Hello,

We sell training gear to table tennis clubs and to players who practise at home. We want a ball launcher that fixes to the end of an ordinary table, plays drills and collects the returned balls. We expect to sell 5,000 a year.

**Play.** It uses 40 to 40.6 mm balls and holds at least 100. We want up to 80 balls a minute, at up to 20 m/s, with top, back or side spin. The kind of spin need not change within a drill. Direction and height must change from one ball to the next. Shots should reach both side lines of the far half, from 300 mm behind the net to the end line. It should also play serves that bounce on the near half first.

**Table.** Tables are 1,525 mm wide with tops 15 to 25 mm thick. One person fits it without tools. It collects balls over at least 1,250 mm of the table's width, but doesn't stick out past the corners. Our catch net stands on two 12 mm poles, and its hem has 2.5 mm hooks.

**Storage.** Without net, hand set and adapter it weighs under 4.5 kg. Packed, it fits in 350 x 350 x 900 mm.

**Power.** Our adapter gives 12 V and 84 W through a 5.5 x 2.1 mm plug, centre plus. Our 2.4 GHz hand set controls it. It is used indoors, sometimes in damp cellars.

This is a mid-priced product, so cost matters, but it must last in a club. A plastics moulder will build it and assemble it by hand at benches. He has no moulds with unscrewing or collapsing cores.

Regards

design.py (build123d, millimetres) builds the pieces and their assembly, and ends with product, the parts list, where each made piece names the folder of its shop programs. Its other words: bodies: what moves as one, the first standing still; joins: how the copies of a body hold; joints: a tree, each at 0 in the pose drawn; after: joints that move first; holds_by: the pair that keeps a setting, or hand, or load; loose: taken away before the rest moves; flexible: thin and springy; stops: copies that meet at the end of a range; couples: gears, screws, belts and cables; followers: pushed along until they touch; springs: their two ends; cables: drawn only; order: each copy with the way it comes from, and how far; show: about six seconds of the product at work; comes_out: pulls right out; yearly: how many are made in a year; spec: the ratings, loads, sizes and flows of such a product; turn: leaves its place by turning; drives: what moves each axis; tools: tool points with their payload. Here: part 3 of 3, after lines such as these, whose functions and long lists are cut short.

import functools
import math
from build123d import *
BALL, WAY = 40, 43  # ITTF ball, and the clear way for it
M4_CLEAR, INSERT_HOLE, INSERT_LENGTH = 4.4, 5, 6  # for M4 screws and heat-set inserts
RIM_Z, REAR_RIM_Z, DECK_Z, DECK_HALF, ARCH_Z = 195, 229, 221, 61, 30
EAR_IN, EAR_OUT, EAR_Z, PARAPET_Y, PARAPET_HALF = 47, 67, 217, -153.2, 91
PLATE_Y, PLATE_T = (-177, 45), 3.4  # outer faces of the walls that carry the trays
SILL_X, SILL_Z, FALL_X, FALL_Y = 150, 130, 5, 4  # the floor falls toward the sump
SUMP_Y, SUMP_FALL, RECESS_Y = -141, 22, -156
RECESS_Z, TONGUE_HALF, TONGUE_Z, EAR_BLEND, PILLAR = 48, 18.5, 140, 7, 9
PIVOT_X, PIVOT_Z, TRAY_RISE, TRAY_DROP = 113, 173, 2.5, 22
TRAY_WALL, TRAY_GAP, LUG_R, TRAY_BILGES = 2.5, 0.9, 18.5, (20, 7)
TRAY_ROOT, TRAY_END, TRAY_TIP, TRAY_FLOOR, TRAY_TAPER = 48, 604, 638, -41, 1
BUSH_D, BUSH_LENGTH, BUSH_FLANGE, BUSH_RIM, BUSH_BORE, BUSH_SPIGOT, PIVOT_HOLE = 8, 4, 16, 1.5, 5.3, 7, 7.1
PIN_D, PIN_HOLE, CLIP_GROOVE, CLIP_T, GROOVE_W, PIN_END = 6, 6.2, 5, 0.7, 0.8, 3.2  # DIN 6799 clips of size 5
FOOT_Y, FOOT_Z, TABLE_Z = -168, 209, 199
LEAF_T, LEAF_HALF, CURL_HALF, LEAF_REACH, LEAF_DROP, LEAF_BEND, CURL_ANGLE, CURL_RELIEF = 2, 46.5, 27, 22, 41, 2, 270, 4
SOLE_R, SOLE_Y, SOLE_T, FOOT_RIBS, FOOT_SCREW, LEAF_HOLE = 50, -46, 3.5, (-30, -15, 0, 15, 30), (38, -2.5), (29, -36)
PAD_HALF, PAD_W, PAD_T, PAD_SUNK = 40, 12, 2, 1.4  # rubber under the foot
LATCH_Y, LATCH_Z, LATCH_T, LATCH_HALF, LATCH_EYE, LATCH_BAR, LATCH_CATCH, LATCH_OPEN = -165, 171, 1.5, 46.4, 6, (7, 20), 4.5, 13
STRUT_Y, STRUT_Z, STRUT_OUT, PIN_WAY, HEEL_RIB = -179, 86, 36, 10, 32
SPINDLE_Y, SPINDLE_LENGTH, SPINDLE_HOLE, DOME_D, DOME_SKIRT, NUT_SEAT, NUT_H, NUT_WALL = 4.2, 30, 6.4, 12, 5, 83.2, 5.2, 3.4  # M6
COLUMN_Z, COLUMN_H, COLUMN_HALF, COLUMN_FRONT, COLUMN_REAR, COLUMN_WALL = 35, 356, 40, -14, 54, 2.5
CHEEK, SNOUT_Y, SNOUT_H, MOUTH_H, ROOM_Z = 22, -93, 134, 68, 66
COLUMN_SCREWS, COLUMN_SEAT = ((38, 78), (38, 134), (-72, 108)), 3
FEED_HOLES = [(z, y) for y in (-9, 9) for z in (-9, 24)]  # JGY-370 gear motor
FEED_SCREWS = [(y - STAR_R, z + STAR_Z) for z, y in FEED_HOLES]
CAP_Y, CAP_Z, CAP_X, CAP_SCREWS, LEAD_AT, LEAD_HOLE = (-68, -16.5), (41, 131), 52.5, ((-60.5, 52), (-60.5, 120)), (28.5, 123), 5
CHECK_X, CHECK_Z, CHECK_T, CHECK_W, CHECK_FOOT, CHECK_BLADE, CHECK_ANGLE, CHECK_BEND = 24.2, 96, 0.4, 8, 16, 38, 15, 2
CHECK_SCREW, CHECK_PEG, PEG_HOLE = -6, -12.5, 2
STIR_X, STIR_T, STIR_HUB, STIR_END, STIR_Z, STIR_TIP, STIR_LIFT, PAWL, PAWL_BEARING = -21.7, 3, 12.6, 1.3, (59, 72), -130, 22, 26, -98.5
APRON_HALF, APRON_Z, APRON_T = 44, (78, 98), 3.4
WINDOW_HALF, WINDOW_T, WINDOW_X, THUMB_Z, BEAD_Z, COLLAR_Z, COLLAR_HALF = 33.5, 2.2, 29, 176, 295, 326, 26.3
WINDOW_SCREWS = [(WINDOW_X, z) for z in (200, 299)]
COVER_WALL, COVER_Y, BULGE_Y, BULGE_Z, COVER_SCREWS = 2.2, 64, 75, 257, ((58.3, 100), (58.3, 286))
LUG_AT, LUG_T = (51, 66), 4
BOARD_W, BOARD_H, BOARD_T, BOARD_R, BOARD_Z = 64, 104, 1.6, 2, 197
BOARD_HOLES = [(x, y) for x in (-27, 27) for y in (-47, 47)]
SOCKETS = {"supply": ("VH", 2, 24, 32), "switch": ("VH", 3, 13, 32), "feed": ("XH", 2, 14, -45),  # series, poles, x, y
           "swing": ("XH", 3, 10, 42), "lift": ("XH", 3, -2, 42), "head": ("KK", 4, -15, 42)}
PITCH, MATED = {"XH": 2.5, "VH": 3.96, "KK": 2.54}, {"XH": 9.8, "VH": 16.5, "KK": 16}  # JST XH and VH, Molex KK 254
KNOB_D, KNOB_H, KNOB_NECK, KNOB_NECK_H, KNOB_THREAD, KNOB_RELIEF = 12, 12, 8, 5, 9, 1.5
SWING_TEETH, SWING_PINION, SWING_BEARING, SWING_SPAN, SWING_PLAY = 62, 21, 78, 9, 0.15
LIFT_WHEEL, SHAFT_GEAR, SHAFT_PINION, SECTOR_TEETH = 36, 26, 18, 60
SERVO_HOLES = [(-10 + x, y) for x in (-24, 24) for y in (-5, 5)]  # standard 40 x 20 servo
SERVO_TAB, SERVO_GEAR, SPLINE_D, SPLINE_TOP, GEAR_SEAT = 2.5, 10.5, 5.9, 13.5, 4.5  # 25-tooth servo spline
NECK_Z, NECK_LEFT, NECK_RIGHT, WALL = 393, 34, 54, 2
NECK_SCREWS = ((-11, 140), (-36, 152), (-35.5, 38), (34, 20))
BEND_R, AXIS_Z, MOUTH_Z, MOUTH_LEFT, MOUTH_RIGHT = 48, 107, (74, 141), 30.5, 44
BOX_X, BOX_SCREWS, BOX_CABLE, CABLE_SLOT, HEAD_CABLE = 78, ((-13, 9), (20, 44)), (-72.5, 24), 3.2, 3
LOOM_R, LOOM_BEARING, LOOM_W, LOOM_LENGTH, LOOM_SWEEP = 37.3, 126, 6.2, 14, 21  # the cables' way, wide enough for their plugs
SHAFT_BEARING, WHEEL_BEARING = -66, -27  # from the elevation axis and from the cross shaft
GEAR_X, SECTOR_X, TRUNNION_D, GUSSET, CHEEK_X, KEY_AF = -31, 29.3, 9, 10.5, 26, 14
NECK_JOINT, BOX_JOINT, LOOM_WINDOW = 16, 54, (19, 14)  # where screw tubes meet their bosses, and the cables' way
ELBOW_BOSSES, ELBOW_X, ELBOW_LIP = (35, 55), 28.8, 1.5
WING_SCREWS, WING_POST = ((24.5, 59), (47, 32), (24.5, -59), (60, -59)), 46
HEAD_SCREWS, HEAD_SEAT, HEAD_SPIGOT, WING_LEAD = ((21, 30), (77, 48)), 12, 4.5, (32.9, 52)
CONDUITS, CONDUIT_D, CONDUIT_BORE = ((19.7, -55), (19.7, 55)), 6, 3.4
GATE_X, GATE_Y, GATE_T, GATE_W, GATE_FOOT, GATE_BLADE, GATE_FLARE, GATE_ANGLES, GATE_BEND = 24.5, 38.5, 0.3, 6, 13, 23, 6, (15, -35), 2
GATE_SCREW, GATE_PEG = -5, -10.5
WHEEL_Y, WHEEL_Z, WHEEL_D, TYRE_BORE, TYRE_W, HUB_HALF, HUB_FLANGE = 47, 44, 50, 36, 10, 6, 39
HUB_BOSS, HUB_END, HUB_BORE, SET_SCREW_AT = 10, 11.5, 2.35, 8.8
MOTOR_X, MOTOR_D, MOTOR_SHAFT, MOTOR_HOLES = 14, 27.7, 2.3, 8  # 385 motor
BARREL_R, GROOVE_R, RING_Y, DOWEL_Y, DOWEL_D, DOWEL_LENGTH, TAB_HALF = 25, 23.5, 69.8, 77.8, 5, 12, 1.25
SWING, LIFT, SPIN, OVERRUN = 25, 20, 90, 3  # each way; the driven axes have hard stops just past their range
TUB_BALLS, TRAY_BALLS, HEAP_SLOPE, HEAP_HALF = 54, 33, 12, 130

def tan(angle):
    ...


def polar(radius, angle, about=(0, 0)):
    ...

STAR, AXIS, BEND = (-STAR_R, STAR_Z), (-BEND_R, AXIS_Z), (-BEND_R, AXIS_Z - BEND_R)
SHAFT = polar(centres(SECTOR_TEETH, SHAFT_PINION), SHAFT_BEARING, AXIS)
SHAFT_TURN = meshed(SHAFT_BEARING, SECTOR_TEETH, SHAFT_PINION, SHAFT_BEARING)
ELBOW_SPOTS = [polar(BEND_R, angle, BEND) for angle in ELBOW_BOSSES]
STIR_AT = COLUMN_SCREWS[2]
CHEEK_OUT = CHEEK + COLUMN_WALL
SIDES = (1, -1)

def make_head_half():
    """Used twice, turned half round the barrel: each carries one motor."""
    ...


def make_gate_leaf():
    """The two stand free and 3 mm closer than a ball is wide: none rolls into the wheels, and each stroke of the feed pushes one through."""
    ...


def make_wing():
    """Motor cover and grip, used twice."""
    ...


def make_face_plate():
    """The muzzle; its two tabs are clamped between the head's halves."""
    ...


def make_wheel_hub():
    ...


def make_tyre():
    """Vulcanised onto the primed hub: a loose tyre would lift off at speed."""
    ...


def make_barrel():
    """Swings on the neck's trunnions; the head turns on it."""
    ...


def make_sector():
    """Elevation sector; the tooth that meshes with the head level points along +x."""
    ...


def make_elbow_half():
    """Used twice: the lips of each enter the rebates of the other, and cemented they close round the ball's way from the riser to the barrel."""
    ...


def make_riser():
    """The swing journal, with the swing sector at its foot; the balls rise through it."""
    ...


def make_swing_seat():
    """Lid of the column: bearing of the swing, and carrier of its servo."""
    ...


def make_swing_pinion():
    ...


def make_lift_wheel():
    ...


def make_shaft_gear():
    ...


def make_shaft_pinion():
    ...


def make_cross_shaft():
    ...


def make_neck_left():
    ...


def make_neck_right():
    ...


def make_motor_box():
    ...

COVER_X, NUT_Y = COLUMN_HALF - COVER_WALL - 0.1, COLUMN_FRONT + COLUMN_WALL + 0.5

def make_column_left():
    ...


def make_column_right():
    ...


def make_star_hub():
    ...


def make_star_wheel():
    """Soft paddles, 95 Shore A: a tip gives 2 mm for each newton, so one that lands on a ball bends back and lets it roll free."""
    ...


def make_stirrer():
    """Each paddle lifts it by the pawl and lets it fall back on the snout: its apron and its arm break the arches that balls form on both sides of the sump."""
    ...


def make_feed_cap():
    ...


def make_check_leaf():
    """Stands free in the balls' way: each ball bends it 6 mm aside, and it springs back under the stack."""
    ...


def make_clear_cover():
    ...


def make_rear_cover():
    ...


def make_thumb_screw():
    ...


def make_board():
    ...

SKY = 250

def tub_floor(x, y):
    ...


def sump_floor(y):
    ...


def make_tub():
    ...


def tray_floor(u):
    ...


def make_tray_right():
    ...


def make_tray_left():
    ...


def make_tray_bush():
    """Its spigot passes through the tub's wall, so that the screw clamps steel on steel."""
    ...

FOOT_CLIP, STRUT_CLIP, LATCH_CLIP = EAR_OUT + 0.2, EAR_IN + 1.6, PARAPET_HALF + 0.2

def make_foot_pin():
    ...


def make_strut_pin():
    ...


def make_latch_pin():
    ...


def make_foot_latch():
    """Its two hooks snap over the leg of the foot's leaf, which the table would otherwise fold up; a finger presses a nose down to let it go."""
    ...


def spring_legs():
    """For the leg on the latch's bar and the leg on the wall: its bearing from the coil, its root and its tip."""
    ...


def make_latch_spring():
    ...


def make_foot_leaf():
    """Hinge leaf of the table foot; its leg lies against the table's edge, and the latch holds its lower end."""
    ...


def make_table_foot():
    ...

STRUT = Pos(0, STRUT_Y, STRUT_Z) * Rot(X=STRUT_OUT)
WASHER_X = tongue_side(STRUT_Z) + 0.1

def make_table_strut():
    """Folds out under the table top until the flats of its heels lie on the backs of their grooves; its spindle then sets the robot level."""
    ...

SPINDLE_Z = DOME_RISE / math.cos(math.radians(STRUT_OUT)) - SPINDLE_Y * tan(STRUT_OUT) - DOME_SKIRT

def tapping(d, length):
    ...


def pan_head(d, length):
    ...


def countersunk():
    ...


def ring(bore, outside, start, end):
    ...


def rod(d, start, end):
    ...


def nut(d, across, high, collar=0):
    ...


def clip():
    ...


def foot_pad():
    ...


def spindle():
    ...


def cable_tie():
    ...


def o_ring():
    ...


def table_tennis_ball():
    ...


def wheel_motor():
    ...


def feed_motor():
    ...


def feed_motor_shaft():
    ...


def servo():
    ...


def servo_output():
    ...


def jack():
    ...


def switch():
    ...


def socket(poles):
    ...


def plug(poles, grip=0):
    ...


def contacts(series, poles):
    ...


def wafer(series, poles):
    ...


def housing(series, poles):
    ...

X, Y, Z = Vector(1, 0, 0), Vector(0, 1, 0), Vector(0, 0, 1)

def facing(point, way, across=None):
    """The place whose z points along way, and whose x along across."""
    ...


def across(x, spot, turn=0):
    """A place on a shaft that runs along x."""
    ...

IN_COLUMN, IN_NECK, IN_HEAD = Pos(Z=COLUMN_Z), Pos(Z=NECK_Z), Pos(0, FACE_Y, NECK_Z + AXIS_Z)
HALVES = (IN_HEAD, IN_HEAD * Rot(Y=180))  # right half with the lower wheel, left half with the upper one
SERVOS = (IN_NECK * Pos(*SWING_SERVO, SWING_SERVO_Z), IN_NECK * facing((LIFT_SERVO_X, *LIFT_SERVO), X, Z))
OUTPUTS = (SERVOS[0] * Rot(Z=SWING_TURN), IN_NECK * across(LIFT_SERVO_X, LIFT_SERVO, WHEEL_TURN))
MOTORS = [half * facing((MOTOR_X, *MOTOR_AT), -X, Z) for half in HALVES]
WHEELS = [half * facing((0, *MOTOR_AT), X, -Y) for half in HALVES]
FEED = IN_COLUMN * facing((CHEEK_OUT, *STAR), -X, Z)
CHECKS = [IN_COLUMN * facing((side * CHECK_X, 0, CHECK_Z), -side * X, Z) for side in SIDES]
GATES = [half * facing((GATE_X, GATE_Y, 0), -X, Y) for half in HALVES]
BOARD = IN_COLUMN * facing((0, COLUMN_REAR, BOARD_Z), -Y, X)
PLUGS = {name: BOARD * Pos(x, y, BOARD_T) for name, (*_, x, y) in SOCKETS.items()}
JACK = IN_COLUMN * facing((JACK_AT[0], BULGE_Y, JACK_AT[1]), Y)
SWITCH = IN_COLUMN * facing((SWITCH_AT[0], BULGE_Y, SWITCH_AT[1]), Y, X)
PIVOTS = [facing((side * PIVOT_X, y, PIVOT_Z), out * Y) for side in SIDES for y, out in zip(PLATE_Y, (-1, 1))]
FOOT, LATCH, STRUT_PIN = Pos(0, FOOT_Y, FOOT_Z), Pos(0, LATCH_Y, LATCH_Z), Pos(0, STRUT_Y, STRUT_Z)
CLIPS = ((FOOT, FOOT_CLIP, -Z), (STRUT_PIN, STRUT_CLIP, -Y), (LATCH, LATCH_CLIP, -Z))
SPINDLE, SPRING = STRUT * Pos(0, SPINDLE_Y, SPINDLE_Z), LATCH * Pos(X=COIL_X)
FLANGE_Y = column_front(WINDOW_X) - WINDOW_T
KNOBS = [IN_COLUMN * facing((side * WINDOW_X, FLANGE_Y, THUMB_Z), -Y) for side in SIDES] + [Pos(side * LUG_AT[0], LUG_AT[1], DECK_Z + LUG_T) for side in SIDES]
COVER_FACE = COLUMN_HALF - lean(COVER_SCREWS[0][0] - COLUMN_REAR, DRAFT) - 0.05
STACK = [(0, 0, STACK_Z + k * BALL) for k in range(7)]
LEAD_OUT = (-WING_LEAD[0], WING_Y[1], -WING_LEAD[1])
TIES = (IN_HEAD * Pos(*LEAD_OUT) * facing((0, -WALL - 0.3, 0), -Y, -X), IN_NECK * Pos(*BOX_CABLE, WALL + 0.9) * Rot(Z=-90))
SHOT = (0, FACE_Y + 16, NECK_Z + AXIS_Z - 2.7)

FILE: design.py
def lying(x, y):
    """How high a ball's centre lies over that spot of the empty tub or tray; None where it has no room."""
    r = BALL / 2
    off = lambda x0, x1, y0, y1: math.hypot(max(x0 - x, 0, x - x1), max(y0 - y, 0, y - y1))
    walls = [off(-COLUMN_HALF - 1, COLUMN_HALF + 1, FLANGE_Y - KNOB_NECK_H - KNOB_H, SKY), off(-PARAPET_HALF, PARAPET_HALF, -SKY, PARAPET_Y)]
    walls += [off(-LATCH_CLIP - PIN_END, LATCH_CLIP + PIN_END, -SKY, LATCH_Y + 5.5), off(-DECK_HALF, DECK_HALF, PLATE_Y[1] - PLATE_T - PILLAR, SKY)]
    walls += [off(side * PIVOT_X - 5, side * PIVOT_X + 5, at - 11, at + 11) for side in SIDES for at in PLATE_Y]
    root = PIVOT_X + TRAY_ROOT
    tops = [(off(-CHEEK_OUT, CHEEK_OUT, SNOUT_Y, 0), COLUMN_Z + SNOUT_H), (off(0, CAP_X, *CAP_Y), COLUMN_Z + CAP_Z[1]),
            (off(STIR_X, STIR_X + STIR_T, SUMP_Y, SNOUT_Y), COLUMN_Z + STIR_Z[1] + (STIR_AT[0] - STIR_TIP) * tan(STIR_LIFT) + 1),
            (off(-APRON_HALF, APRON_HALF, SNOUT_Y - 17, SNOUT_Y), COLUMN_Z + STIR_AT[1] + 1),
            (max(root - abs(x), 0), PIVOT_Z + TRAY_WALL + tray_floor(max(abs(x), root) - PIVOT_X) + (max(abs(x), root) - PIVOT_X) * tan(TRAY_RISE) + 0.1)]
    if (x, y) == (STIR_T, (SUMP_Y + SNOUT_Y) // 2):
        return sump_floor(y) + r / math.cos(math.radians(SUMP_FALL)) + 0.1
    if min(walls) > r + 0.7:
        return max([tub_floor(min(abs(x), root), y) + r + 0.1] + [top + math.sqrt(r * r - gap * gap) for gap, top in tops if gap < r])


def poured(*lots):
    """Lots (count, least x, most x) of balls: each ball rolls to the lowest free place, and they pile up toward the column."""
    free, balls = {(x, y): z for x in range(-360, 361) for y in range(-152, 21) if (z := lying(x, y))}, []
    under_foot = lambda x, y: abs(x) < SOLE_R + BALL / 2 and y < -BALL and free[x, y] > RIM_Z - BALL / 2
    for count, least, most in lots:
        for _ in range(count):
            x, y = min((s for s in free if least <= s[0] <= most and not under_foot(*s)), key=lambda s: free[s] + abs(s[0]) * tan(HEAP_SLOPE))
            balls.append((x, y, z := free[x, y]))
            for a, b in free:
                if (reach := BALL**2 - (a - x) ** 2 - (b - y) ** 2) > 0:
                    free[a, b] = max(free[a, b], z + math.sqrt(reach))
    return balls


if __name__ == "__main__":
    ball, pan_3x6, st_22x6, st_29x9, insert = table_tennis_ball(), pan_head(3, 6), tapping(2.2, 6.5), tapping(2.9, 9.5), ring(4, INSERT_HOLE, -INSERT_LENGTH, 0)
    assembly = Compound(children=[
        make_tub(),  # Tub-1
        Pos(PIVOT_X, 0, PIVOT_Z) * Rot(Y=-TRAY_RISE) * make_tray_right(),  # Right tray-1
        Pos(-PIVOT_X, 0, PIVOT_Z) * Rot(Y=TRAY_RISE) * make_tray_left(),  # Left tray-1
        *PIVOTS * make_tray_bush(),  # Tray bush
        *[p * Pos(Z=BUSH_LENGTH - 0.5) for p in PIVOTS] * ring(8.4, 16, 0, 0.5),  # Wave washer
        *[p * Pos(Z=BUSH_LENGTH + BUSH_RIM) for p in PIVOTS] * pan_head(5, 16),  # Tray screw
        *[p * Pos(Z=-PLATE_T - 1) for p in PIVOTS] * ring(5.3, 10, 0, 1),  # Tray washer
        *[p * Pos(Z=-PLATE_T - 1) * Rot(X=180) for p in PIVOTS] * nut(5, 8, 4.7, 1.5),  # Tray nut
        FOOT * make_foot_leaf(),  # Foot leaf-1
        FOOT * make_table_foot(),  # Table foot-1
        *[FOOT * facing((side * FOOT_SCREW[0], -LEAF_REACH - 3.5, FOOT_SCREW[1]), -Y) for side in SIDES] * pan_head(4, 12),  # Foot screw
        *[FOOT * facing((side * FOOT_SCREW[0], LEAF_T - LEAF_REACH, FOOT_SCREW[1]), Y, X) for side in SIDES] * nut(4, 7, 3.2, 1.8),  # Foot nut
        FOOT * Pos(Z=TABLE_Z - FOOT_Z + PAD_SUNK) * foot_pad(),  # Foot pad-1
        FOOT * Rot(Y=90) * make_foot_pin(),  # Foot pin-1
        LATCH * make_foot_latch(),  # Foot latch-1
        SPRING * make_latch_spring(),  # Latch spring-1
        LATCH * Rot(Y=90) * make_latch_pin(),  # Latch pin-1
        STRUT * make_table_strut(),  # Table strut-1
        STRUT * Pos(0, SPINDLE_Y, NUT_SEAT) * Rot(Z=90) * nut(6, 10, NUT_H),  # Spindle nut-1
        SPINDLE * spindle(),  # Levelling spindle-1
        *[STRUT_PIN * facing((side * WASHER_X, 0, 0), side * X) for side in SIDES] * ring(6.4, 12, 0, 0.5),  # Strut washer
        STRUT_PIN * Rot(Y=90) * make_strut_pin(),  # Strut pin-1
        *[at * facing((side * (x + 0.05), 0, 0), side * X, way) for at, x, way in CLIPS for side in SIDES] * clip(),  # Pin clip
        *[Pos(side * LUG_AT[0], LUG_AT[1], DECK_Z) for side in SIDES] * insert,  # Tub insert
        IN_COLUMN * make_column_right(),  # Column right-1
        IN_COLUMN * make_column_left(),  # Column left-1
        *[IN_COLUMN * facing((-COLUMN_SEAT, *spot), -X) for spot in COLUMN_SCREWS] * tapping(2.9, 13),  # Column screw
        *[IN_COLUMN * facing((side * WINDOW_X, NUT_Y, THUMB_Z), Y, X) for side in SIDES] * nut(4, 7, 3.2),  # Window nut
        FEED * feed_motor(),  # Feed motor-1
        FEED * feed_motor_shaft(),  # Feed shaft-1
        *[IN_COLUMN * facing((CHEEK, *spot), -X) for spot in FEED_SCREWS] * pan_3x6,  # Feed screw
        IN_COLUMN * across(0, STAR, 90) * make_star_hub(),  # Star hub-1
        IN_COLUMN * across(0, STAR, 90) * make_star_wheel(),  # Star wheel-1
        IN_COLUMN * make_stirrer(),  # Stirrer-1
        IN_COLUMN * make_feed_cap(),  # Feed cap-1
        *[IN_COLUMN * facing((CHEEK, *spot), -X) for spot in CAP_SCREWS] * st_29x9,  # Cap screw
        *CHECKS * make_check_leaf(),  # Check leaf
        *[p * Pos(CHECK_SCREW, 0, CHECK_T) for p in CHECKS] * st_22x6,  # Leaf screw
        IN_COLUMN * make_clear_cover(),  # Clear cover-1
        *[IN_COLUMN * facing((side * x, FLANGE_Y, z), -Y) for x, z in WINDOW_SCREWS for side in SIDES] * st_22x6,  # Window screw
        *KNOBS * make_thumb_screw(),  # Thumb screw
        IN_COLUMN * make_rear_cover(),  # Rear cover-1
        *[IN_COLUMN * facing((side * COVER_FACE, *spot), side * X) for side in SIDES for spot in COVER_SCREWS] * countersunk(),  # Cover screw
        BOARD * make_board(),  # Board-1
        *[BOARD * Pos(*spot, BOARD_T) for spot in BOARD_HOLES] * st_29x9,  # Board screw
        PLUGS["supply"] * wafer("VH", 2),  # Power socket-1
        PLUGS["supply"] * housing("VH", 2),  # Power plug-1
        PLUGS["switch"] * wafer("VH", 3),  # Switch socket-1
        PLUGS["switch"] * housing("VH", 3),  # Switch plug-1
        PLUGS["feed"] * socket(2),  # Feed socket-1
        PLUGS["feed"] * plug(2),  # Feed plug-1
        *[PLUGS[name] for name in ("swing", "lift")] * socket(3),  # Servo socket
        *[PLUGS[name] for name in ("swing", "lift")] * plug(3),  # Servo plug
        PLUGS["head"] * wafer("KK", 4),  # Head socket-1
        PLUGS["head"] * housing("KK", 4),  # Head plug-1
        JACK * jack(),  # Supply jack-1
        JACK * Pos(Z=-COVER_WALL) * Rot(X=180) * nut(8, 13, 4),  # Jack nut-1
        SWITCH * switch(),  # Power switch-1
        IN_NECK * make_swing_seat(),  # Swing seat-1
        IN_NECK * make_riser(),  # Riser-1
        *SERVOS * servo(),  # Servo
        *OUTPUTS * servo_output(),  # Servo output
        *[p * Pos(*spot, -SERVO_TAB) * Rot(X=180) for p in SERVOS for spot in SERVO_HOLES] * st_29x9,  # Servo screw
        OUTPUTS[0] * Pos(Z=SERVO_GEAR) * make_swing_pinion(),  # Swing pinion-1
        OUTPUTS[1] * Pos(Z=SERVO_GEAR) * make_lift_wheel(),  # Lift wheel-1
        *[p * Pos(Z=SERVO_GEAR + GEAR_SEAT) for p in OUTPUTS] * pan_3x6,  # Gear screw
        IN_NECK * make_neck_left(),  # Neck left-1
        IN_NECK * make_neck_right(),  # Neck right-1
        *[IN_NECK * facing((0, *spot), -X) for spot in NECK_SCREWS] * tapping(2.9, 25),  # Neck screw
        IN_NECK * make_motor_box(),  # Motor box-1
        *[IN_NECK * facing((WALL - BOX_JOINT, *spot), X) for spot in BOX_SCREWS] * st_29x9,  # Box screw
        *[IN_NECK * facing((0, *BEND), way, start) for way, start in ((X, Y), (-X, Z))] * make_elbow_half(),  # Elbow half
        IN_NECK * facing((-ELBOW_X - WALL, *ELBOW_SPOTS[0]), -X) * st_22x6,  # Elbow screw-1
        IN_NECK * across(0, SHAFT, SHAFT_TURN) * make_cross_shaft(),  # Cross shaft-1
        IN_NECK * across(GEAR_X, SHAFT, SHAFT_TURN) * make_shaft_gear(),  # Shaft gear-1
        IN_NECK * across(SECTOR_X, SHAFT, SHAFT_TURN) * make_shaft_pinion(),  # Shaft pinion-1
        IN_NECK * Pos(0, *AXIS) * make_barrel(),  # Barrel-1
        IN_NECK * across(SECTOR_X, AXIS, SHAFT_BEARING) * make_sector(),  # Sector-1
        IN_HEAD * facing((0, RING_Y, 0), Y) * o_ring(),  # Friction ring-1
        *HALVES * make_head_half(),  # Head half
        *GATES * make_gate_leaf(),  # Gate leaf
        *[p * Pos(GATE_SCREW, 0, GATE_T) for p in GATES] * st_22x6,  # Gate screw
        *[half * facing((HEAD_SEAT, *spot), X) for half in HALVES for spot in HEAD_SCREWS] * tapping(2.9, 22),  # Head screw
        HALVES[1] * facing((BARREL_R + 0.4, DOWEL_Y, 0), X) * rod(DOWEL_D, 0, DOWEL_LENGTH),  # Stop pin-1
        IN_HEAD * make_face_plate(),  # Face plate-1
        *HALVES * make_wing(),  # Wing
        *[half * facing((WING_POST + WALL, *spot), X) for half in HALVES for spot in WING_SCREWS] * tapping(2.2, 9.5),  # Wing screw
        *MOTORS * wheel_motor(),  # Wheel motor
        *MOTORS * rod(MOTOR_SHAFT, -35.9, 18),  # Motor shaft
        *[p * Pos(x, 0, WALL) for p in MOTORS for x in (-MOTOR_HOLES, MOTOR_HOLES)] * pan_head(2.5, 5),  # Motor screw
        *WHEELS * make_wheel_hub(),  # Wheel hub
        *WHEELS * make_tyre(),  # Tyre
        *[p * facing((MOTOR_SHAFT / 2 + 3, 0, SET_SCREW_AT), X) for p in WHEELS] * rod(3, 0, -3),  # Set screw
        *TIES * cable_tie(),  # Cable tie
        *[Pos(*spot) for spot in STACK] * ball,  # Column ball
        Pos(*SHOT) * ball,  # Served ball-1
        *[Pos(*spot) for spot in poured((TUB_BALLS, -HEAP_HALF, HEAP_HALF), (TRAY_BALLS, HEAP_HALF, 400), (TRAY_BALLS, -400, -HEAP_HALF))] * ball,  # Ball
    ])


def copies(name, *numbers):
    """Name-1 to Name-n for one number, else the numbers listed."""
    return [f"{name}-{k}" for k in (range(1, numbers[0] + 1) if len(numbers) == 1 else numbers)]


def tapped(d, pitch, spots, start, end):
    return [{"male": False, "d": d, "pitch": pitch, "from": [*spot, start], "to": [*spot, end]} for spot in spots]


def put(names, way=None, travel=30, **more):
    return {"put": [names] if isinstance(names, str) else names, **({"from": list(way), "travel": travel} if way else {}), **more}


def hinge(name, on, moves, at, axis, **more):
    return {"name": name, "type": "hinge", "on": on, "moves": moves, "at": list(at.position if isinstance(at, Location) else at), "axis": list(axis), **more}


def cable(d, colour, **legs):
    """A cable through points on one body after another."""
    spots = [(body, Vector(point)) for body, points in legs.items() for point in points]
    way = lambda k: sum(((b - a).normalized() for (_, a), (_, b) in zip(spots[max(k - 1, 0):k + 1], spots[max(k, 1):k + 2])), Vector()).normalized()
    through = [[body, [round(v, 2) for v in point], [round(v, 3) for v in way(k)]] for k, (body, point) in enumerate(spots)]
    return {"d": d, "finish": f"{colour} rubber", "through": through}


def on(place, *points):
    return [(place * Pos(*point)).position for point in points]


def plugged(name, s=0):
    """The last points of a lead that ends in that plug; s counts from its middle, 1 at the last pole."""
    series, poles, *_ = SOCKETS[name]
    x, high = s * contacts(series, poles)[-1][0], MATED[series]
    return on(PLUGS[name], (x, 1.5, high + 7), (x, -0.5, high))


def in_loom(along, z):
    """A point in the cables' way, so many degrees from its middle."""
    return (*polar(LOOM_R, LOOM_BEARING + along), z)


def lead(cores, route):
    """Wires side by side; route gives the legs of the wire at each offset."""
    d, colours = cores
    return [cable(d, colour, **route(offset)) for offset, colour in colours.items()]


def supply_route(s):
    return {"frame": [*on(JACK, (1.5 * s, 0, -13), (1.5 * s, 0, -22)), (21 + 1.5 * s, 39, 298), (23 + 2 * s, 28, 280), *plugged("supply", s)]}


def switch_route(s):
    return {"frame": [*on(SWITCH, (3.5 * s, 2.4, -15.5), (3.5 * s, 23, -16)), (3 + 1.5 * s, 44, 300), (4 + 1.5 * s, 28, 280), *plugged("switch", s)]}


def feed_route(s):
    cap = on(FEED, (63.5, 8 * s + 0.3, -12.4), (63, 7.5 + 4.5 * s, -8 - 2 * s))
    column = on(IN_COLUMN, *[(LEAD_AT[0] + 0.8 * s, y, LEAD_AT[1]) for y in (-18, 0, 23)])
    return {"frame": [*cap, *column, (24 + s, 29, 170), (17 + s, 29, 183), *plugged("feed", s)]}


def swing_route(s):
    return {"frame": [*on(SERVOS[0], (10.2, s, -26), (15, s, -27), (19, s - 3, -35)), (20 + s, 30, 296), (11 + s, 29, 282), *plugged("swing", s)]}


def lift_route(s):
    box = on(SERVOS[1], (10.2, 0, s - 22), (14.5, -5, s - 22), (14, -13, s - 22), (2, -17, s - 22))
    neck = on(IN_NECK, (s - 62, 12, 32), (-48, 17 + s, 19), (-33, 20 + s, 17.3), (-21 + s, 29 + 0.6 * s, 10), in_loom(-3 - 1.6 * s, 0))
    column = [in_loom(-2 - 1.6 * s, NECK_Z - 8), in_loom(7 - 1.6 * s, NECK_Z - 19), (-31, 30.5 + s, 355), (-29, 31 + s, 312), (s - 7, 29, 284)]
    return {"neck": box + neck, "frame": column + plugged("lift", s)}


def head_route():
    """Out of the left wing, in a loop that lets the head turn, into the motor box and down the column."""
    x, y, z = LEAD_OUT
    loop = [(-69, -81, 409), (-82, -63, 370), (-77, -12, 351), (-73, 19, 354), (-74, 29, 372)]
    neck = on(IN_NECK, (*BOX_CABLE, -3), (*BOX_CABLE, 3), (BOX_CABLE[0] + 0.5, BOX_CABLE[1], 8), (-66.5, 23, 16.5), (-54, 22, 19), (-33, 20, 13), (-25.5, 25.5, 9), in_loom(4, 0))
    column = [in_loom(5, NECK_Z - 8), in_loom(13, NECK_Z - 18), (-33, 26.5, 355), (-31, 27, 305), (-21, 26.5, 288)]
    return {"head": on(IN_HEAD, (x, y - 8, z), (x, y, z), (x - 1.5, y + 7, z - 1.5), (x - 8, y + 14, z - 8), (x - 19, y + 15, z - 20)), "neck": loop + neck, "frame": column + plugged("head")}


def head_cable_end(s):
    return (LEAD_OUT[0] - 0.7, LEAD_OUT[1] - 8, LEAD_OUT[2] + 0.7 * s)


def lower_motor_route(s):
    y, z = CONDUITS[0][0], CONDUITS[0][1] + 0.7 * s
    wing = [(55, WHEEL_Y + 10 * s, -WHEEL_Z), (57 + s, 40 + 8 * s, s - WHEEL_Z), (53, y + 7, z + 9), (43, y + 1.5, z + 2.5)]
    return {"head": on(IN_HEAD, *wing, *[(x, y, z) for x in (32, 27, -27, -32)], (-39, y + 5, z + 2), (-40, 34, z + 5), (-38, 48, z + 5), head_cable_end(s))}


def upper_motor_route(s):
    motor = [(-55, WHEEL_Y + 10 * s, WHEEL_Z), (-56 - s, 39.5 + 7.5 * s, WHEEL_Z + s), (-53, 27 + s, 38)]
    return {"head": on(IN_HEAD, *motor, (-44, 29 + s, 18), (-43, 32 + s, -15), (-43, 37 + s, -38), (-41, 50, s - 47), head_cable_end(s))}


def head_steps(k, out):
    """One half of the head, with its motor and wheel."""
    return [{"group": f"wheel {k}", "steps": [put(f"Wheel hub-{k}"), put(f"Tyre-{k}", -out, 15)]},  # the tyre comes on in its mould
            {"group": f"half {k}", "steps": [put(f"Head half-{k}"), put([f"Wheel motor-{k}", f"Motor shaft-{k}"], out, 50),
                                             put(copies("Motor screw", 2 * k - 1, 2 * k), -out),
                                             put(f"@wheel {k}", -out), put(f"Set screw-{k}", -Y, 10), put(f"Gate leaf-{k}", -out), put(f"Gate screw-{k}", -out),
                                             *([put("Stop pin-1", -out)] if k == 2 else [])]}]


TWIN, HEAVY_TWIN, THREE_CORE = (1.3, {1: "red", -1: "black"}), (2, {-1: "red", 1: "black"}), (1, {-1: "brown", 0: "red", 1: "orange"})
BLACK, GREY, WHITE = "#1a1a1c plastic", "#3a3a40 plastic", "#eeeeea plastic"
SERVO = "standard servo 40 x 20, metal gears, 5 V, 0.9 N m stall, 180 deg (MG996R)"
WHEEL_MOTOR = "DC motor RS-385, 12 V, 10000 rpm, 10 W"
FEED_MOTOR = "worm gear motor JGY-370, 12 V, 40 rpm, 3 W"
A_BALL = {"bought": "table tennis ball 40 mm", "material": "ABS", "finish": "#ffa33c plastic", "grams": 2.7, "prop": True}
CONNECTORS = ["Power {}-1", "Switch {}-1", "Feed {}-1", *copies("Servo {}", 2), "Head {}-1"]
BALLS = copies("Ball", TUB_BALLS + 2 * TRAY_BALLS)
FOLD, AXIS_AT, SPINDLE_WAY = 90 - TRAY_RISE, (0, -BEND_R, NECK_Z + AXIS_Z), Z.rotate(Axis.X, STRUT_OUT)
SWING_RATIO, SHAFT_RATIO = SWING_TEETH / SWING_PINION, SECTOR_TEETH / SHAFT_PINION
MADE = {
    ("ABS", BLACK): ("Tub", "Right tray", "Left tray", "Table foot", "Column right", "Column left", "Rear cover", "Feed cap",
                     "Neck left", "Neck right", "Motor box", "Elbow half", "Head half", "Wing", "Face plate", "Swing seat"),
    ("PC", "clear"): ("Clear cover", "Barrel"),
    ("PA6-GF30", BLACK): ("Table strut",),
    ("PA6", GREY): ("Stirrer",),
    ("PA6", WHITE): ("Shaft gear", "Shaft pinion", "Swing pinion"),
    ("acetal (POM)", GREY): ("Riser",),
    ("acetal (POM)", WHITE): ("Star hub", "Lift wheel", "Sector"),
    ("TPU", "#55585c rubber"): ("Star wheel",),
    ("silicone", "#55585c rubber"): ("Tyre",),
    ("aluminium 6061-T6", "aluminium"): ("Wheel hub",),
    ("brass C360", "nickel"): ("Thumb screw",),
    ("free-cutting steel 11SMnPb30", "zinc steel"): ("Tray bush", "Foot pin", "Strut pin", "Latch pin"),
    ("stainless steel 303", "stainless steel"): ("Cross shaft",),
    ("mild steel S235", "black paint"): ("Foot leaf", "Foot latch"),
    ("FR4", "green"): ("Board",),
}
STANDARD = {  # the motors' and gears' screws and the set screws have a locking patch
    "Tray screw": "ISO7045 M5x16", "Tray washer": "ISO7089 M5", "Tray nut": "ISO7040 M5", "Foot screw": "ISO7045 M4x12", "Foot nut": "ISO10511 M4", "Pin clip": "DIN6799 5",
    "Spindle nut": "ISO4032 M6", "Tub insert": "INSERT M4x6", "Window nut": "ISO4032 M4", "Feed screw": "ISO7045 M3x6", "Gear screw": "ISO7045 M3x6", "Motor screw": "ISO7045 M2.5x5",
    "Column screw": "TAPPING 2.9x13", "Neck screw": "TAPPING 2.9x25", "Head screw": "TAPPING 2.9x22", "Wing screw": "TAPPING 2.2x9.5",
    **dict.fromkeys(("Cap screw", "Board screw", "Servo screw", "Box screw"), "TAPPING 2.9x9.5"),
    **dict.fromkeys(("Leaf screw", "Gate screw", "Window screw", "Elbow screw"), "TAPPING 2.2x6.5"),
    "Set screw": "ISO4026 M3x3", "Stop pin": "ISO2338 5x12", "Friction ring": "ORING 47x2",
    "Supply jack": "JACK 5.5x2.1", "Jack nut": "ISO4035 M8x1", "Power switch": "SWITCH rocker",
}

product = {
    "name": "Table tennis robot",
    "yearly": 5000,
    "pieces": {
        **{name: {"folder": name.lower().replace(" ", "_"), "material": material, "finish": finish}
           for (material, finish), names in MADE.items() for name in names},
        **{name: {"folder": name.lower().replace(" ", "_"), "material": "stainless spring steel 301", "finish": "stainless steel", "flexible": True}
           for name in ("Check leaf", "Gate leaf", "Latch spring")},
        **{name: {"bought": part} for name, part in STANDARD.items()},
        "Wave washer": {"bought": "light wave washer 8.4 x 16, 25 N at 0.6 high", "material": "spring steel", "finish": "blackened steel", "grams": 0.3},
        "Strut washer": {"bought": "light wave washer 6.4 x 12, 40 N at 0.6 high", "material": "spring steel", "finish": "blackened steel", "grams": 0.2},
        "Cover screw": {"bought": "countersunk tapping screw ST2.9 x 9.5, ISO 7050", "material": "steel", "finish": "blackened steel", "grams": 0.4,
                        "threads": [{"male": True, "d": 2.9, "pitch": -1.1, "from": [0, 0, -1.3], "to": [0, 0, -9.5]}]},
        "Foot pad": {"bought": "self-adhesive rubber strip 12 x 2, 80 long", "material": "rubber", "finish": "black rubber", "grams": 2.3},

        "Levelling spindle": {"bought": "adjustable buffer M6 x 30, class 8.8, with a ribbed 12 mm rubber dome and a locking patch", "material": "steel",
                              "finish": "blackened steel", "grams": 8, "threads": [{"male": True, "d": 6, "pitch": 1, "from": [0, 0, 0], "to": [0, 0, -SPINDLE_LENGTH]}]},
        "Cable tie": {"bought": "cable tie 2.5 x 100, drawn tight and cut", "material": "PA6", "finish": "black plastic", "grams": 0.1},
        "Feed motor": {"bought": FEED_MOTOR, "material": "steel", "finish": "zinc steel", "grams": 155, "threads": tapped(3, 0.5, FEED_HOLES, 0, -5)},
        "Feed shaft": {"bought": FEED_MOTOR, "material": "steel", "finish": "steel", "grams": 10},
        "Servo": {"bought": SERVO, "material": "PA6", "finish": "black plastic", "grams": 52},
        "Servo output": {"bought": SERVO, "material": "brass", "finish": "brass", "grams": 2, "threads": tapped(3, 0.5, [(0, 0)], SPLINE_TOP, SPLINE_TOP - 6)},
        "Wheel motor": {"bought": WHEEL_MOTOR, "material": "steel", "finish": "zinc steel", "grams": 68,
                        "threads": tapped(2.5, 0.45, [(-MOTOR_HOLES, 0), (MOTOR_HOLES, 0)], 0, -4)},
        "Motor shaft": {"bought": WHEEL_MOTOR, "material": "steel", "finish": "steel", "grams": 2},
        **{f"{name} {part}": {"bought": f"{series} {what}, {poles} poles, {amps} A", "material": "PA6", "finish": WHITE, "grams": grams}
           for name, series, poles, amps, grams in (("Power", "JST VH", 2, 10, 0.7), ("Switch", "JST VH (middle contact left out)", 3, 10, 0.9),
                                                    ("Feed", "JST XH", 2, 3, 0.2), ("Servo", "JST XH", 3, 3, 0.3), ("Head", "Molex KK 254", 4, 4, 0.5))
           for part, what in (("socket", "header"), ("plug", "plug housing"))},
        "Column ball": A_BALL, "Served ball": A_BALL, "Ball": A_BALL,
    },
    "bodies": {
        "frame": ["Tub-1"],
        "right tray": ["Right tray-1"], "left tray": ["Left tray-1"], "strut": ["Table strut-1", "Spindle nut-1"],
        "spindle": ["Levelling spindle-1"], "latch": ["Foot latch-1"],
        "foot": ["Foot leaf-1", "Table foot-1", "Foot pad-1", *copies("Foot screw", 2), *copies("Foot nut", 2)],
        "star": ["Star wheel-1", "Star hub-1", "Feed shaft-1"], "stirrer": ["Stirrer-1"],
        "swing pinion": ["Swing pinion-1", "Servo output-1", "Gear screw-1"],
        "neck": ["Riser-1", "Neck left-1", "Neck right-1", "Motor box-1", "Servo-2", "Elbow screw-1", *copies("Elbow half", 2), *copies("Neck screw", 4),
                 *copies("Box screw", 2), *copies("Servo screw", 5, 6, 7, 8), "Cable tie-2"],
        "lift wheel": ["Lift wheel-1", "Servo output-2", "Gear screw-2"],
        "cross shaft": ["Cross shaft-1", "Shaft gear-1", "Shaft pinion-1"],
        "barrel": ["Barrel-1", "Sector-1", "Friction ring-1"],
        "head": ["Face plate-1", "Stop pin-1", *copies("Head half", 2), *copies("Head screw", 4), *copies("Wing", 2), *copies("Wing screw", 8),
                 *copies("Wheel motor", 2), *copies("Motor screw", 4), *copies("Gate leaf", 2), *copies("Gate screw", 2), "Cable tie-1"],
        "lower wheel": ["Motor shaft-1", "Wheel hub-1", "Tyre-1", "Set screw-1"], "upper wheel": ["Motor shaft-2", "Wheel hub-2", "Tyre-2", "Set screw-2"],
        "served ball": ["Served ball-1"], "right balls": BALLS[TUB_BALLS:-TRAY_BALLS], "left balls": BALLS[-TRAY_BALLS:],
    },
    "joins": [
        ["Power switch-1", "Rear cover-1", "snap"], ["Tyre-1", "Wheel hub-1", "overmould"], ["Tyre-2", "Wheel hub-2", "overmould"],
        ["Foot pad-1", "Table foot-1", "glue"], ["Elbow half-1", "Elbow half-2", "glue"], ["Star wheel-1", "Star hub-1", "press"],
        ["Tub insert-1", "Tub-1", "press"], ["Tub insert-2", "Tub-1", "press"],  # knurled and melted in
        *[[name.format("socket"), "Board-1", "solder"] for name in CONNECTORS],
        *[[name.format("plug"), name.format("socket"), "press"] for name in CONNECTORS],  # held by their contacts and the housings' detents
    ],
    "joints": [
        hinge("feed", "frame", "star", FEED, X),
        hinge("stirrer", "frame", "stirrer", IN_COLUMN * Pos(0, *STIR_AT), -X, range=[0, STIR_LIFT]),
        hinge("swing", "frame", "neck", IN_NECK, Z, range=[-SWING, SWING]),
        hinge("swing servo", "frame", "swing pinion", SERVOS[0], Z),
        hinge("elevation", "neck", "barrel", AXIS_AT, -X, range=[-LIFT, LIFT]),
        hinge("cross shaft", "neck", "cross shaft", IN_NECK * Pos(0, *SHAFT), -X),
        hinge("lift servo", "neck", "lift wheel", SERVOS[1], -X),
        # The O-ring is squeezed by 10% and has silicone grease; with the wheels' speeds swapped, a quarter turn each way gives every spin.
        hinge("spin", "barrel", "head", AXIS_AT, -Y, range=[-SPIN, SPIN], holds_by=["Friction ring-1", "Head half-1"]),
        hinge("lower wheel", "head", "lower wheel", WHEELS[0], X),
        hinge("upper wheel", "head", "upper wheel", WHEELS[1], -X),
        {"name": "serve", "type": "slide", "on": "head", "moves": "served ball", "at": list(SHOT), "axis": [0, -1, 0], "range": [0, 400], "loose": True},
        # The wave washers hold a tray's slide but only damp its turn: the ledge carries it when down, the pocket when up
        *[{"name": name, "type": "turn-slide", "on": "frame", "moves": name, "at": [side * PIVOT_X, 0, PIVOT_Z], "axis": [0, 0, -1], "about": [0, -side, 0],
           "range": {"turn": [0, FOLD], "slide": [0, TRAY_DROP]}, "after": {f"{name}.turn": FOLD},
           "holds_by": [f"{name.capitalize()}-1", f"Wave washer-{2 - side}"]} for name, side in (("right tray", 1), ("left tray", -1))],
        *[{"name": name, "type": "slide", "on": "frame", "moves": name, "at": [side * SILL_X, 0, SILL_Z], "axis": [0, 0, 1], "range": [0, 700], "loose": True}
          for name, side in (("right balls", 1), ("left balls", -1))],
        # Latched, foot and strut are one rigid jaw: the robot's weight presses it on the table with 190 N from above and 150 N from below, and nothing pushes it off.
        hinge("latch", "frame", "latch", LATCH, X, range=[0, LATCH_OPEN]),
        hinge("foot", "frame", "foot", FOOT, -X, range=[0, 180], after={"latch": LATCH_OPEN}, holds_by=["Foot latch-1", "Foot leaf-1"]),
        hinge("strut", "frame", "strut", STRUT_PIN, -X, range=[0, STRUT_OUT], after={"latch": LATCH_OPEN, "foot": 180}, holds_by=["Table strut-1", "Strut washer-1"]),
        {"name": "spindle", "type": "screw", "on": "strut", "moves": "spindle", "at": list(SPINDLE.position), "axis": list(SPINDLE_WAY), "pitch": 1,
         "range": [int(360 * (NUT_SEAT + NUT_H + 0.1 + z - SPINDLE_Z)) for z in (NUT_WALL, SPINDLE_LENGTH + NUT_WALL)], "comes_out": True},
    ],
    "followers": [{"joint": "stirrer", "between": ["Stirrer-1", "Star wheel-1"], "toward": -1}],
    "springs": [{"copy": "Latch spring-1", **{end: [body, list(on(SPRING, tip)[0])] for end, body, (*_, tip) in zip(("to", "from"), ("latch", "frame"), spring_legs())}}],
    "stops": [
        *[{"joint": "stirrer", "at": at, "between": ["Stirrer-1", "Column left-1"]} for at in (0, STIR_LIFT)],
        {"joint": "spin", "at": -SPIN, "between": ["Stop pin-1", "Barrel-1"]}, {"joint": "spin", "at": SPIN, "between": ["Stop pin-1", "Barrel-1"]},
        {"joint": "foot", "at": 0, "between": ["Table foot-1", "Tub-1"]}, {"joint": "foot", "at": 180, "between": ["Foot leaf-1", "Tub-1"]},
        {"joint": "strut", "at": 0, "between": ["Table strut-1", "Tub-1"]}, {"joint": "strut", "at": STRUT_OUT, "between": ["Table strut-1", "Tub-1"]},
        {"joint": "latch", "at": 0, "between": ["Foot latch-1", "Tub-1"]}, {"joint": "latch", "at": LATCH_OPEN, "between": ["Foot latch-1", "Tub-1"]},
        *[stop for name, bush in (("Right tray", 1), ("Left tray", 3)) for stop in (
            {"joint": f"{name.lower()}.turn", "at": 0, "between": [f"{name}-1", "Tub-1"]},
            *[{"joint": f"{name.lower()}.slide", "at": at, "between": [f"{name}-1", f"Tray bush-{bush}"]} for at in (0, TRAY_DROP)])],
    ],
    "couples": [
        {"follows": "swing servo", "drive": "swing", "ratio": -SWING_RATIO, "between": ["Swing pinion-1", "Riser-1"]},
        {"follows": "cross shaft", "drive": "elevation", "ratio": -SHAFT_RATIO, "between": ["Shaft pinion-1", "Sector-1"]},
        {"follows": "lift servo", "drive": "cross shaft", "ratio": -SHAFT_GEAR / LIFT_WHEEL, "between": ["Lift wheel-1", "Shaft gear-1"]},
    ],
    # A servo's rated torque is a third of its stall. It gives way to a hand, and without power the head sinks onto its stop: there are no brakes.
    "drives": [
        {"joint": "feed", "by": ["Feed motor-1", "Feed shaft-1"], "rated": 0.27, "peak": 0.9, "speed": 240},
        {"joint": "swing", "by": ["Servo-1", "Servo output-1"], "rated": 0.8, "peak": 2.4, "speed": 105},
        {"joint": "elevation", "by": ["Servo-2", "Servo output-2"], "rated": 0.6, "peak": 1.8, "speed": 125},
        {"joint": "lower wheel", "by": ["Wheel motor-1", "Motor shaft-1"], "rated": 0.008, "peak": 0.04, "speed": 54000},
        {"joint": "upper wheel", "by": ["Wheel motor-2", "Motor shaft-2"], "rated": 0.008, "peak": 0.04, "speed": 54000},
    ],
    "tools": [{"on": "Face plate-1", "at": list(IN_HEAD.position), "payload_kg": 0.003}],  # one ball
    # Rails: 12 V, 7 A from the adapter, through the jack, the switch, 10 A plugs, an 8 A fuse and a reverse diode; play takes about 2 A. The switch cuts every drive.
    # 5 V, 5 A from an LM22678 for the servos alone; 3.3 V, 0.05 A from an AMS1117 on 12 V for the ATtiny1616, the ball sensor and the nRF24L01, which hears the hand set.
    # Wheel motors: Q1 and Q2 (20 A, PWM), through the four-core head cable, which has a tie inside each end, and a 4 A plug. Each has a shunt: the controller's
    # comparator holds their sum to one motor's stall current, 3.5 A, and a wheel that stays at that limit for a second is switched off with the feed.
    # Feed motor: a DRV8870 bridge (1 A limit, which keeps it cool), through its twin lead; at the rated torque its shunt makes the controller back off a third of a pitch and try again.
    # Swing and lift servos: 5 V, 2.1 A at most and a pulse each, through their own three-core leads with 3 A plugs; their potentiometers are the encoders.
    # A shunt in their return finds a blocked servo, and the controller switches the 5 V rail off after two seconds. All drives stalled take 6.4 A.
    "cables": [
        *lead(HEAVY_TWIN, supply_route), *lead(HEAVY_TWIN, switch_route), *lead(TWIN, feed_route), *lead(THREE_CORE, swing_route), *lead(THREE_CORE, lift_route),
        cable(HEAD_CABLE, "black", **head_route()), *lead(TWIN, lower_motor_route), *lead(TWIN, upper_motor_route),
    ],
    "order": [
        *head_steps(1, X), *head_steps(2, -X),
        {"group": "barrel", "steps": [put("Barrel-1"), put("Friction ring-1", -Y, 10)]},
        {"group": "head", "steps": [put("@half 1"), put("@barrel", -X, 80), put("Face plate-1", -X, 60), put("@half 2", -X, 40),
                                    put(copies("Head screw", 1, 2), X, 40), put(copies("Head screw", 3, 4), -X, 40),
                                    put("Cable tie-1", in_place="tied"), put("Wing-1", X, 40), put("Wing-2", -X, 40), put(copies("Wing screw", 4), X), put(copies("Wing screw", 5, 6, 7, 8), -X)]},
        {"group": "elbow", "steps": [put("Elbow half-2"), put("Elbow half-1", X)]},
        {"group": "head and elbow", "steps": [put("@head"), put("@elbow", Y)]},
        {"group": "swing bearing", "steps": [put("Swing seat-1"), put("Riser-1", -Z, 100)]},
        {"group": "swing servo", "steps": [put(["Servo-1", "Servo output-1"]), put("Swing pinion-1", Z), put("Gear screw-1", Z)]},
        {"group": "cross shaft", "steps": [put("Cross shaft-1"), put("Shaft gear-1", -X, 15)]},
        {"group": "neck", "steps": [
            put("Neck left-1"), put(["Servo-2", "Servo output-2"], -X), put(copies("Servo screw", 5, 6, 7, 8), -X, 40), put("Lift wheel-1", X, 60),
            put("Gear screw-2", X, 60), put("Motor box-1", -X, 50), put("Cable tie-2", in_place="tied"), put(copies("Box screw", 2), X, 80),
            put("@cross shaft", X, 60), put("@swing bearing", X, 110), put("@head and elbow", X, 120), put("Elbow screw-1", -X),
            put("Sector-1", X), put("Shaft pinion-1", X),
            put("Neck right-1", X, 60), put(copies("Neck screw", 4), -X, 70),
            put("@swing servo", -Z, 40), put(copies("Servo screw", 4), -Z, 40)]},
        {"group": "left column", "steps": [put("Column left-1"), put("Window nut-2", X, 40), put("Stirrer-1", X, 80, turn={"at": list((IN_COLUMN * Pos(0, *STIR_AT)).position), "axis": list(-X), "angle": 5}),
                                           put("Check leaf-2", X, 40), put("Leaf screw-2", X, 40)]},
        {"group": "star", "steps": [put("Star hub-1"), put("Star wheel-1", X)]},
        {"group": "board", "steps": [put("Board-1"), put([name.format("socket") for name in CONNECTORS], -Y)]},
        {"group": "rear cover", "steps": [put("Rear cover-1"), put("Supply jack-1", Y), put("Jack nut-1", -Y), put("Power switch-1", Y), put("@board", -Y),
                                          put(copies("Board screw", 4), -Y),
                                          put([name.format("plug") for name in CONNECTORS], -Y)]},
        {"group": "column", "steps": [
            put("Column right-1"), put("Window nut-1", -X, 40), put(["Feed motor-1", "Feed shaft-1"], X, 40), put(copies("Feed screw", 4), -X),
            put("Feed cap-1", X, 40), put(copies("Cap screw", 2), -X),
            put("@star", -X, 40), put("Check leaf-1", -X, 40), put("Leaf screw-1", -X, 40), put("@neck", -X, 120), put("@left column", -X, 130),
            put(copies("Column screw", 3), -X, 60),
            put("@rear cover", Y), put(copies("Cover screw", 1, 2), X), put(copies("Cover screw", 3, 4), -X),
            *[put(f"Column ball-{k}", path=[[0, 0, STACK[1][2] - STACK[k - 1][2]], [0, -200, 0]]) for k in range(len(STACK), 2, -1)],
            put("Column ball-1", path=[[0, 0, BALL - 1], [0, -200, 0]]), put("Column ball-2", -Y, 200),
            put("Clear cover-1", -Y, 200), put(copies("Window screw", 4), -Y), put(copies("Thumb screw", 2), -Y)]},
        {"group": "foot", "steps": [put("Foot leaf-1"), put("Table foot-1", -Y), put(copies("Foot screw", 2), path=[[0, -15, 0], [0, 0, 30]]), put(copies("Foot nut", 2), Y, 10),
                                    put("Foot pad-1", -Z, 10)]},
        {"group": "strut", "steps": [put("Table strut-1"), put("Spindle nut-1", Y.rotate(Axis.X, STRUT_OUT), 15), put("Levelling spindle-1", SPINDLE_WAY, 45)]},
        put("Tub-1"), put(copies("Tub insert", 2), Z),
        put("@strut", -Y, 60), put(copies("Strut washer", 2), -Y), put("Strut pin-1", X, 220), put(copies("Pin clip", 3, 4), Y, 9),
        put("Foot latch-1", -Y, 40), put("Latch spring-1", -Y, 40), put("Latch pin-1", X, 260), put(copies("Pin clip", 5, 6), Z),
        put("@foot", Z, 70), put("Foot pin-1", X, 230), put(copies("Pin clip", 2), Z),
        put("Right tray-1", Z, 110), put("Left tray-1", Z, 110),
        *[put(copies(name, k, k + 2), side * Y) for name in ("Wave washer", "Tray bush", "Tray screw") for k, side in ((1, -1), (2, 1))],
        *[put(copies(name, k, k + 2), side * Y) for name in ("Tray washer", "Tray nut") for k, side in ((1, 1), (2, -1))],
        put("@column", Z, 210), put(copies("Thumb screw", 3, 4), Z), put("Served ball-1", -Y, 50),
        *[put(name, Z, 150) for name in BALLS],
    ],
    "show": [
        {"move": {"upper wheel": 720, "lower wheel": 360, "feed": 72, "swing": -20, "elevation": 12}, "seconds": 1.2},
        {"move": {"upper wheel": 1440, "lower wheel": 720, "feed": 144, "swing": 20, "elevation": -10}, "seconds": 1.5},
        {"move": {"spin": 60}, "seconds": 0.8},
        {"move": {"upper wheel": 2160, "lower wheel": 1080, "feed": 216, "swing": 0, "elevation": 8}, "seconds": 1.2},
        {"move": {"upper wheel": 2880, "lower wheel": 1440, "feed": 288, "serve": 400}, "seconds": 0.8, "steady": True},
    ],
    "spec": {"grams": 4000, "volts": 12, "watts": 84},  # mass estimated; net, hand set and adapter are left off
}
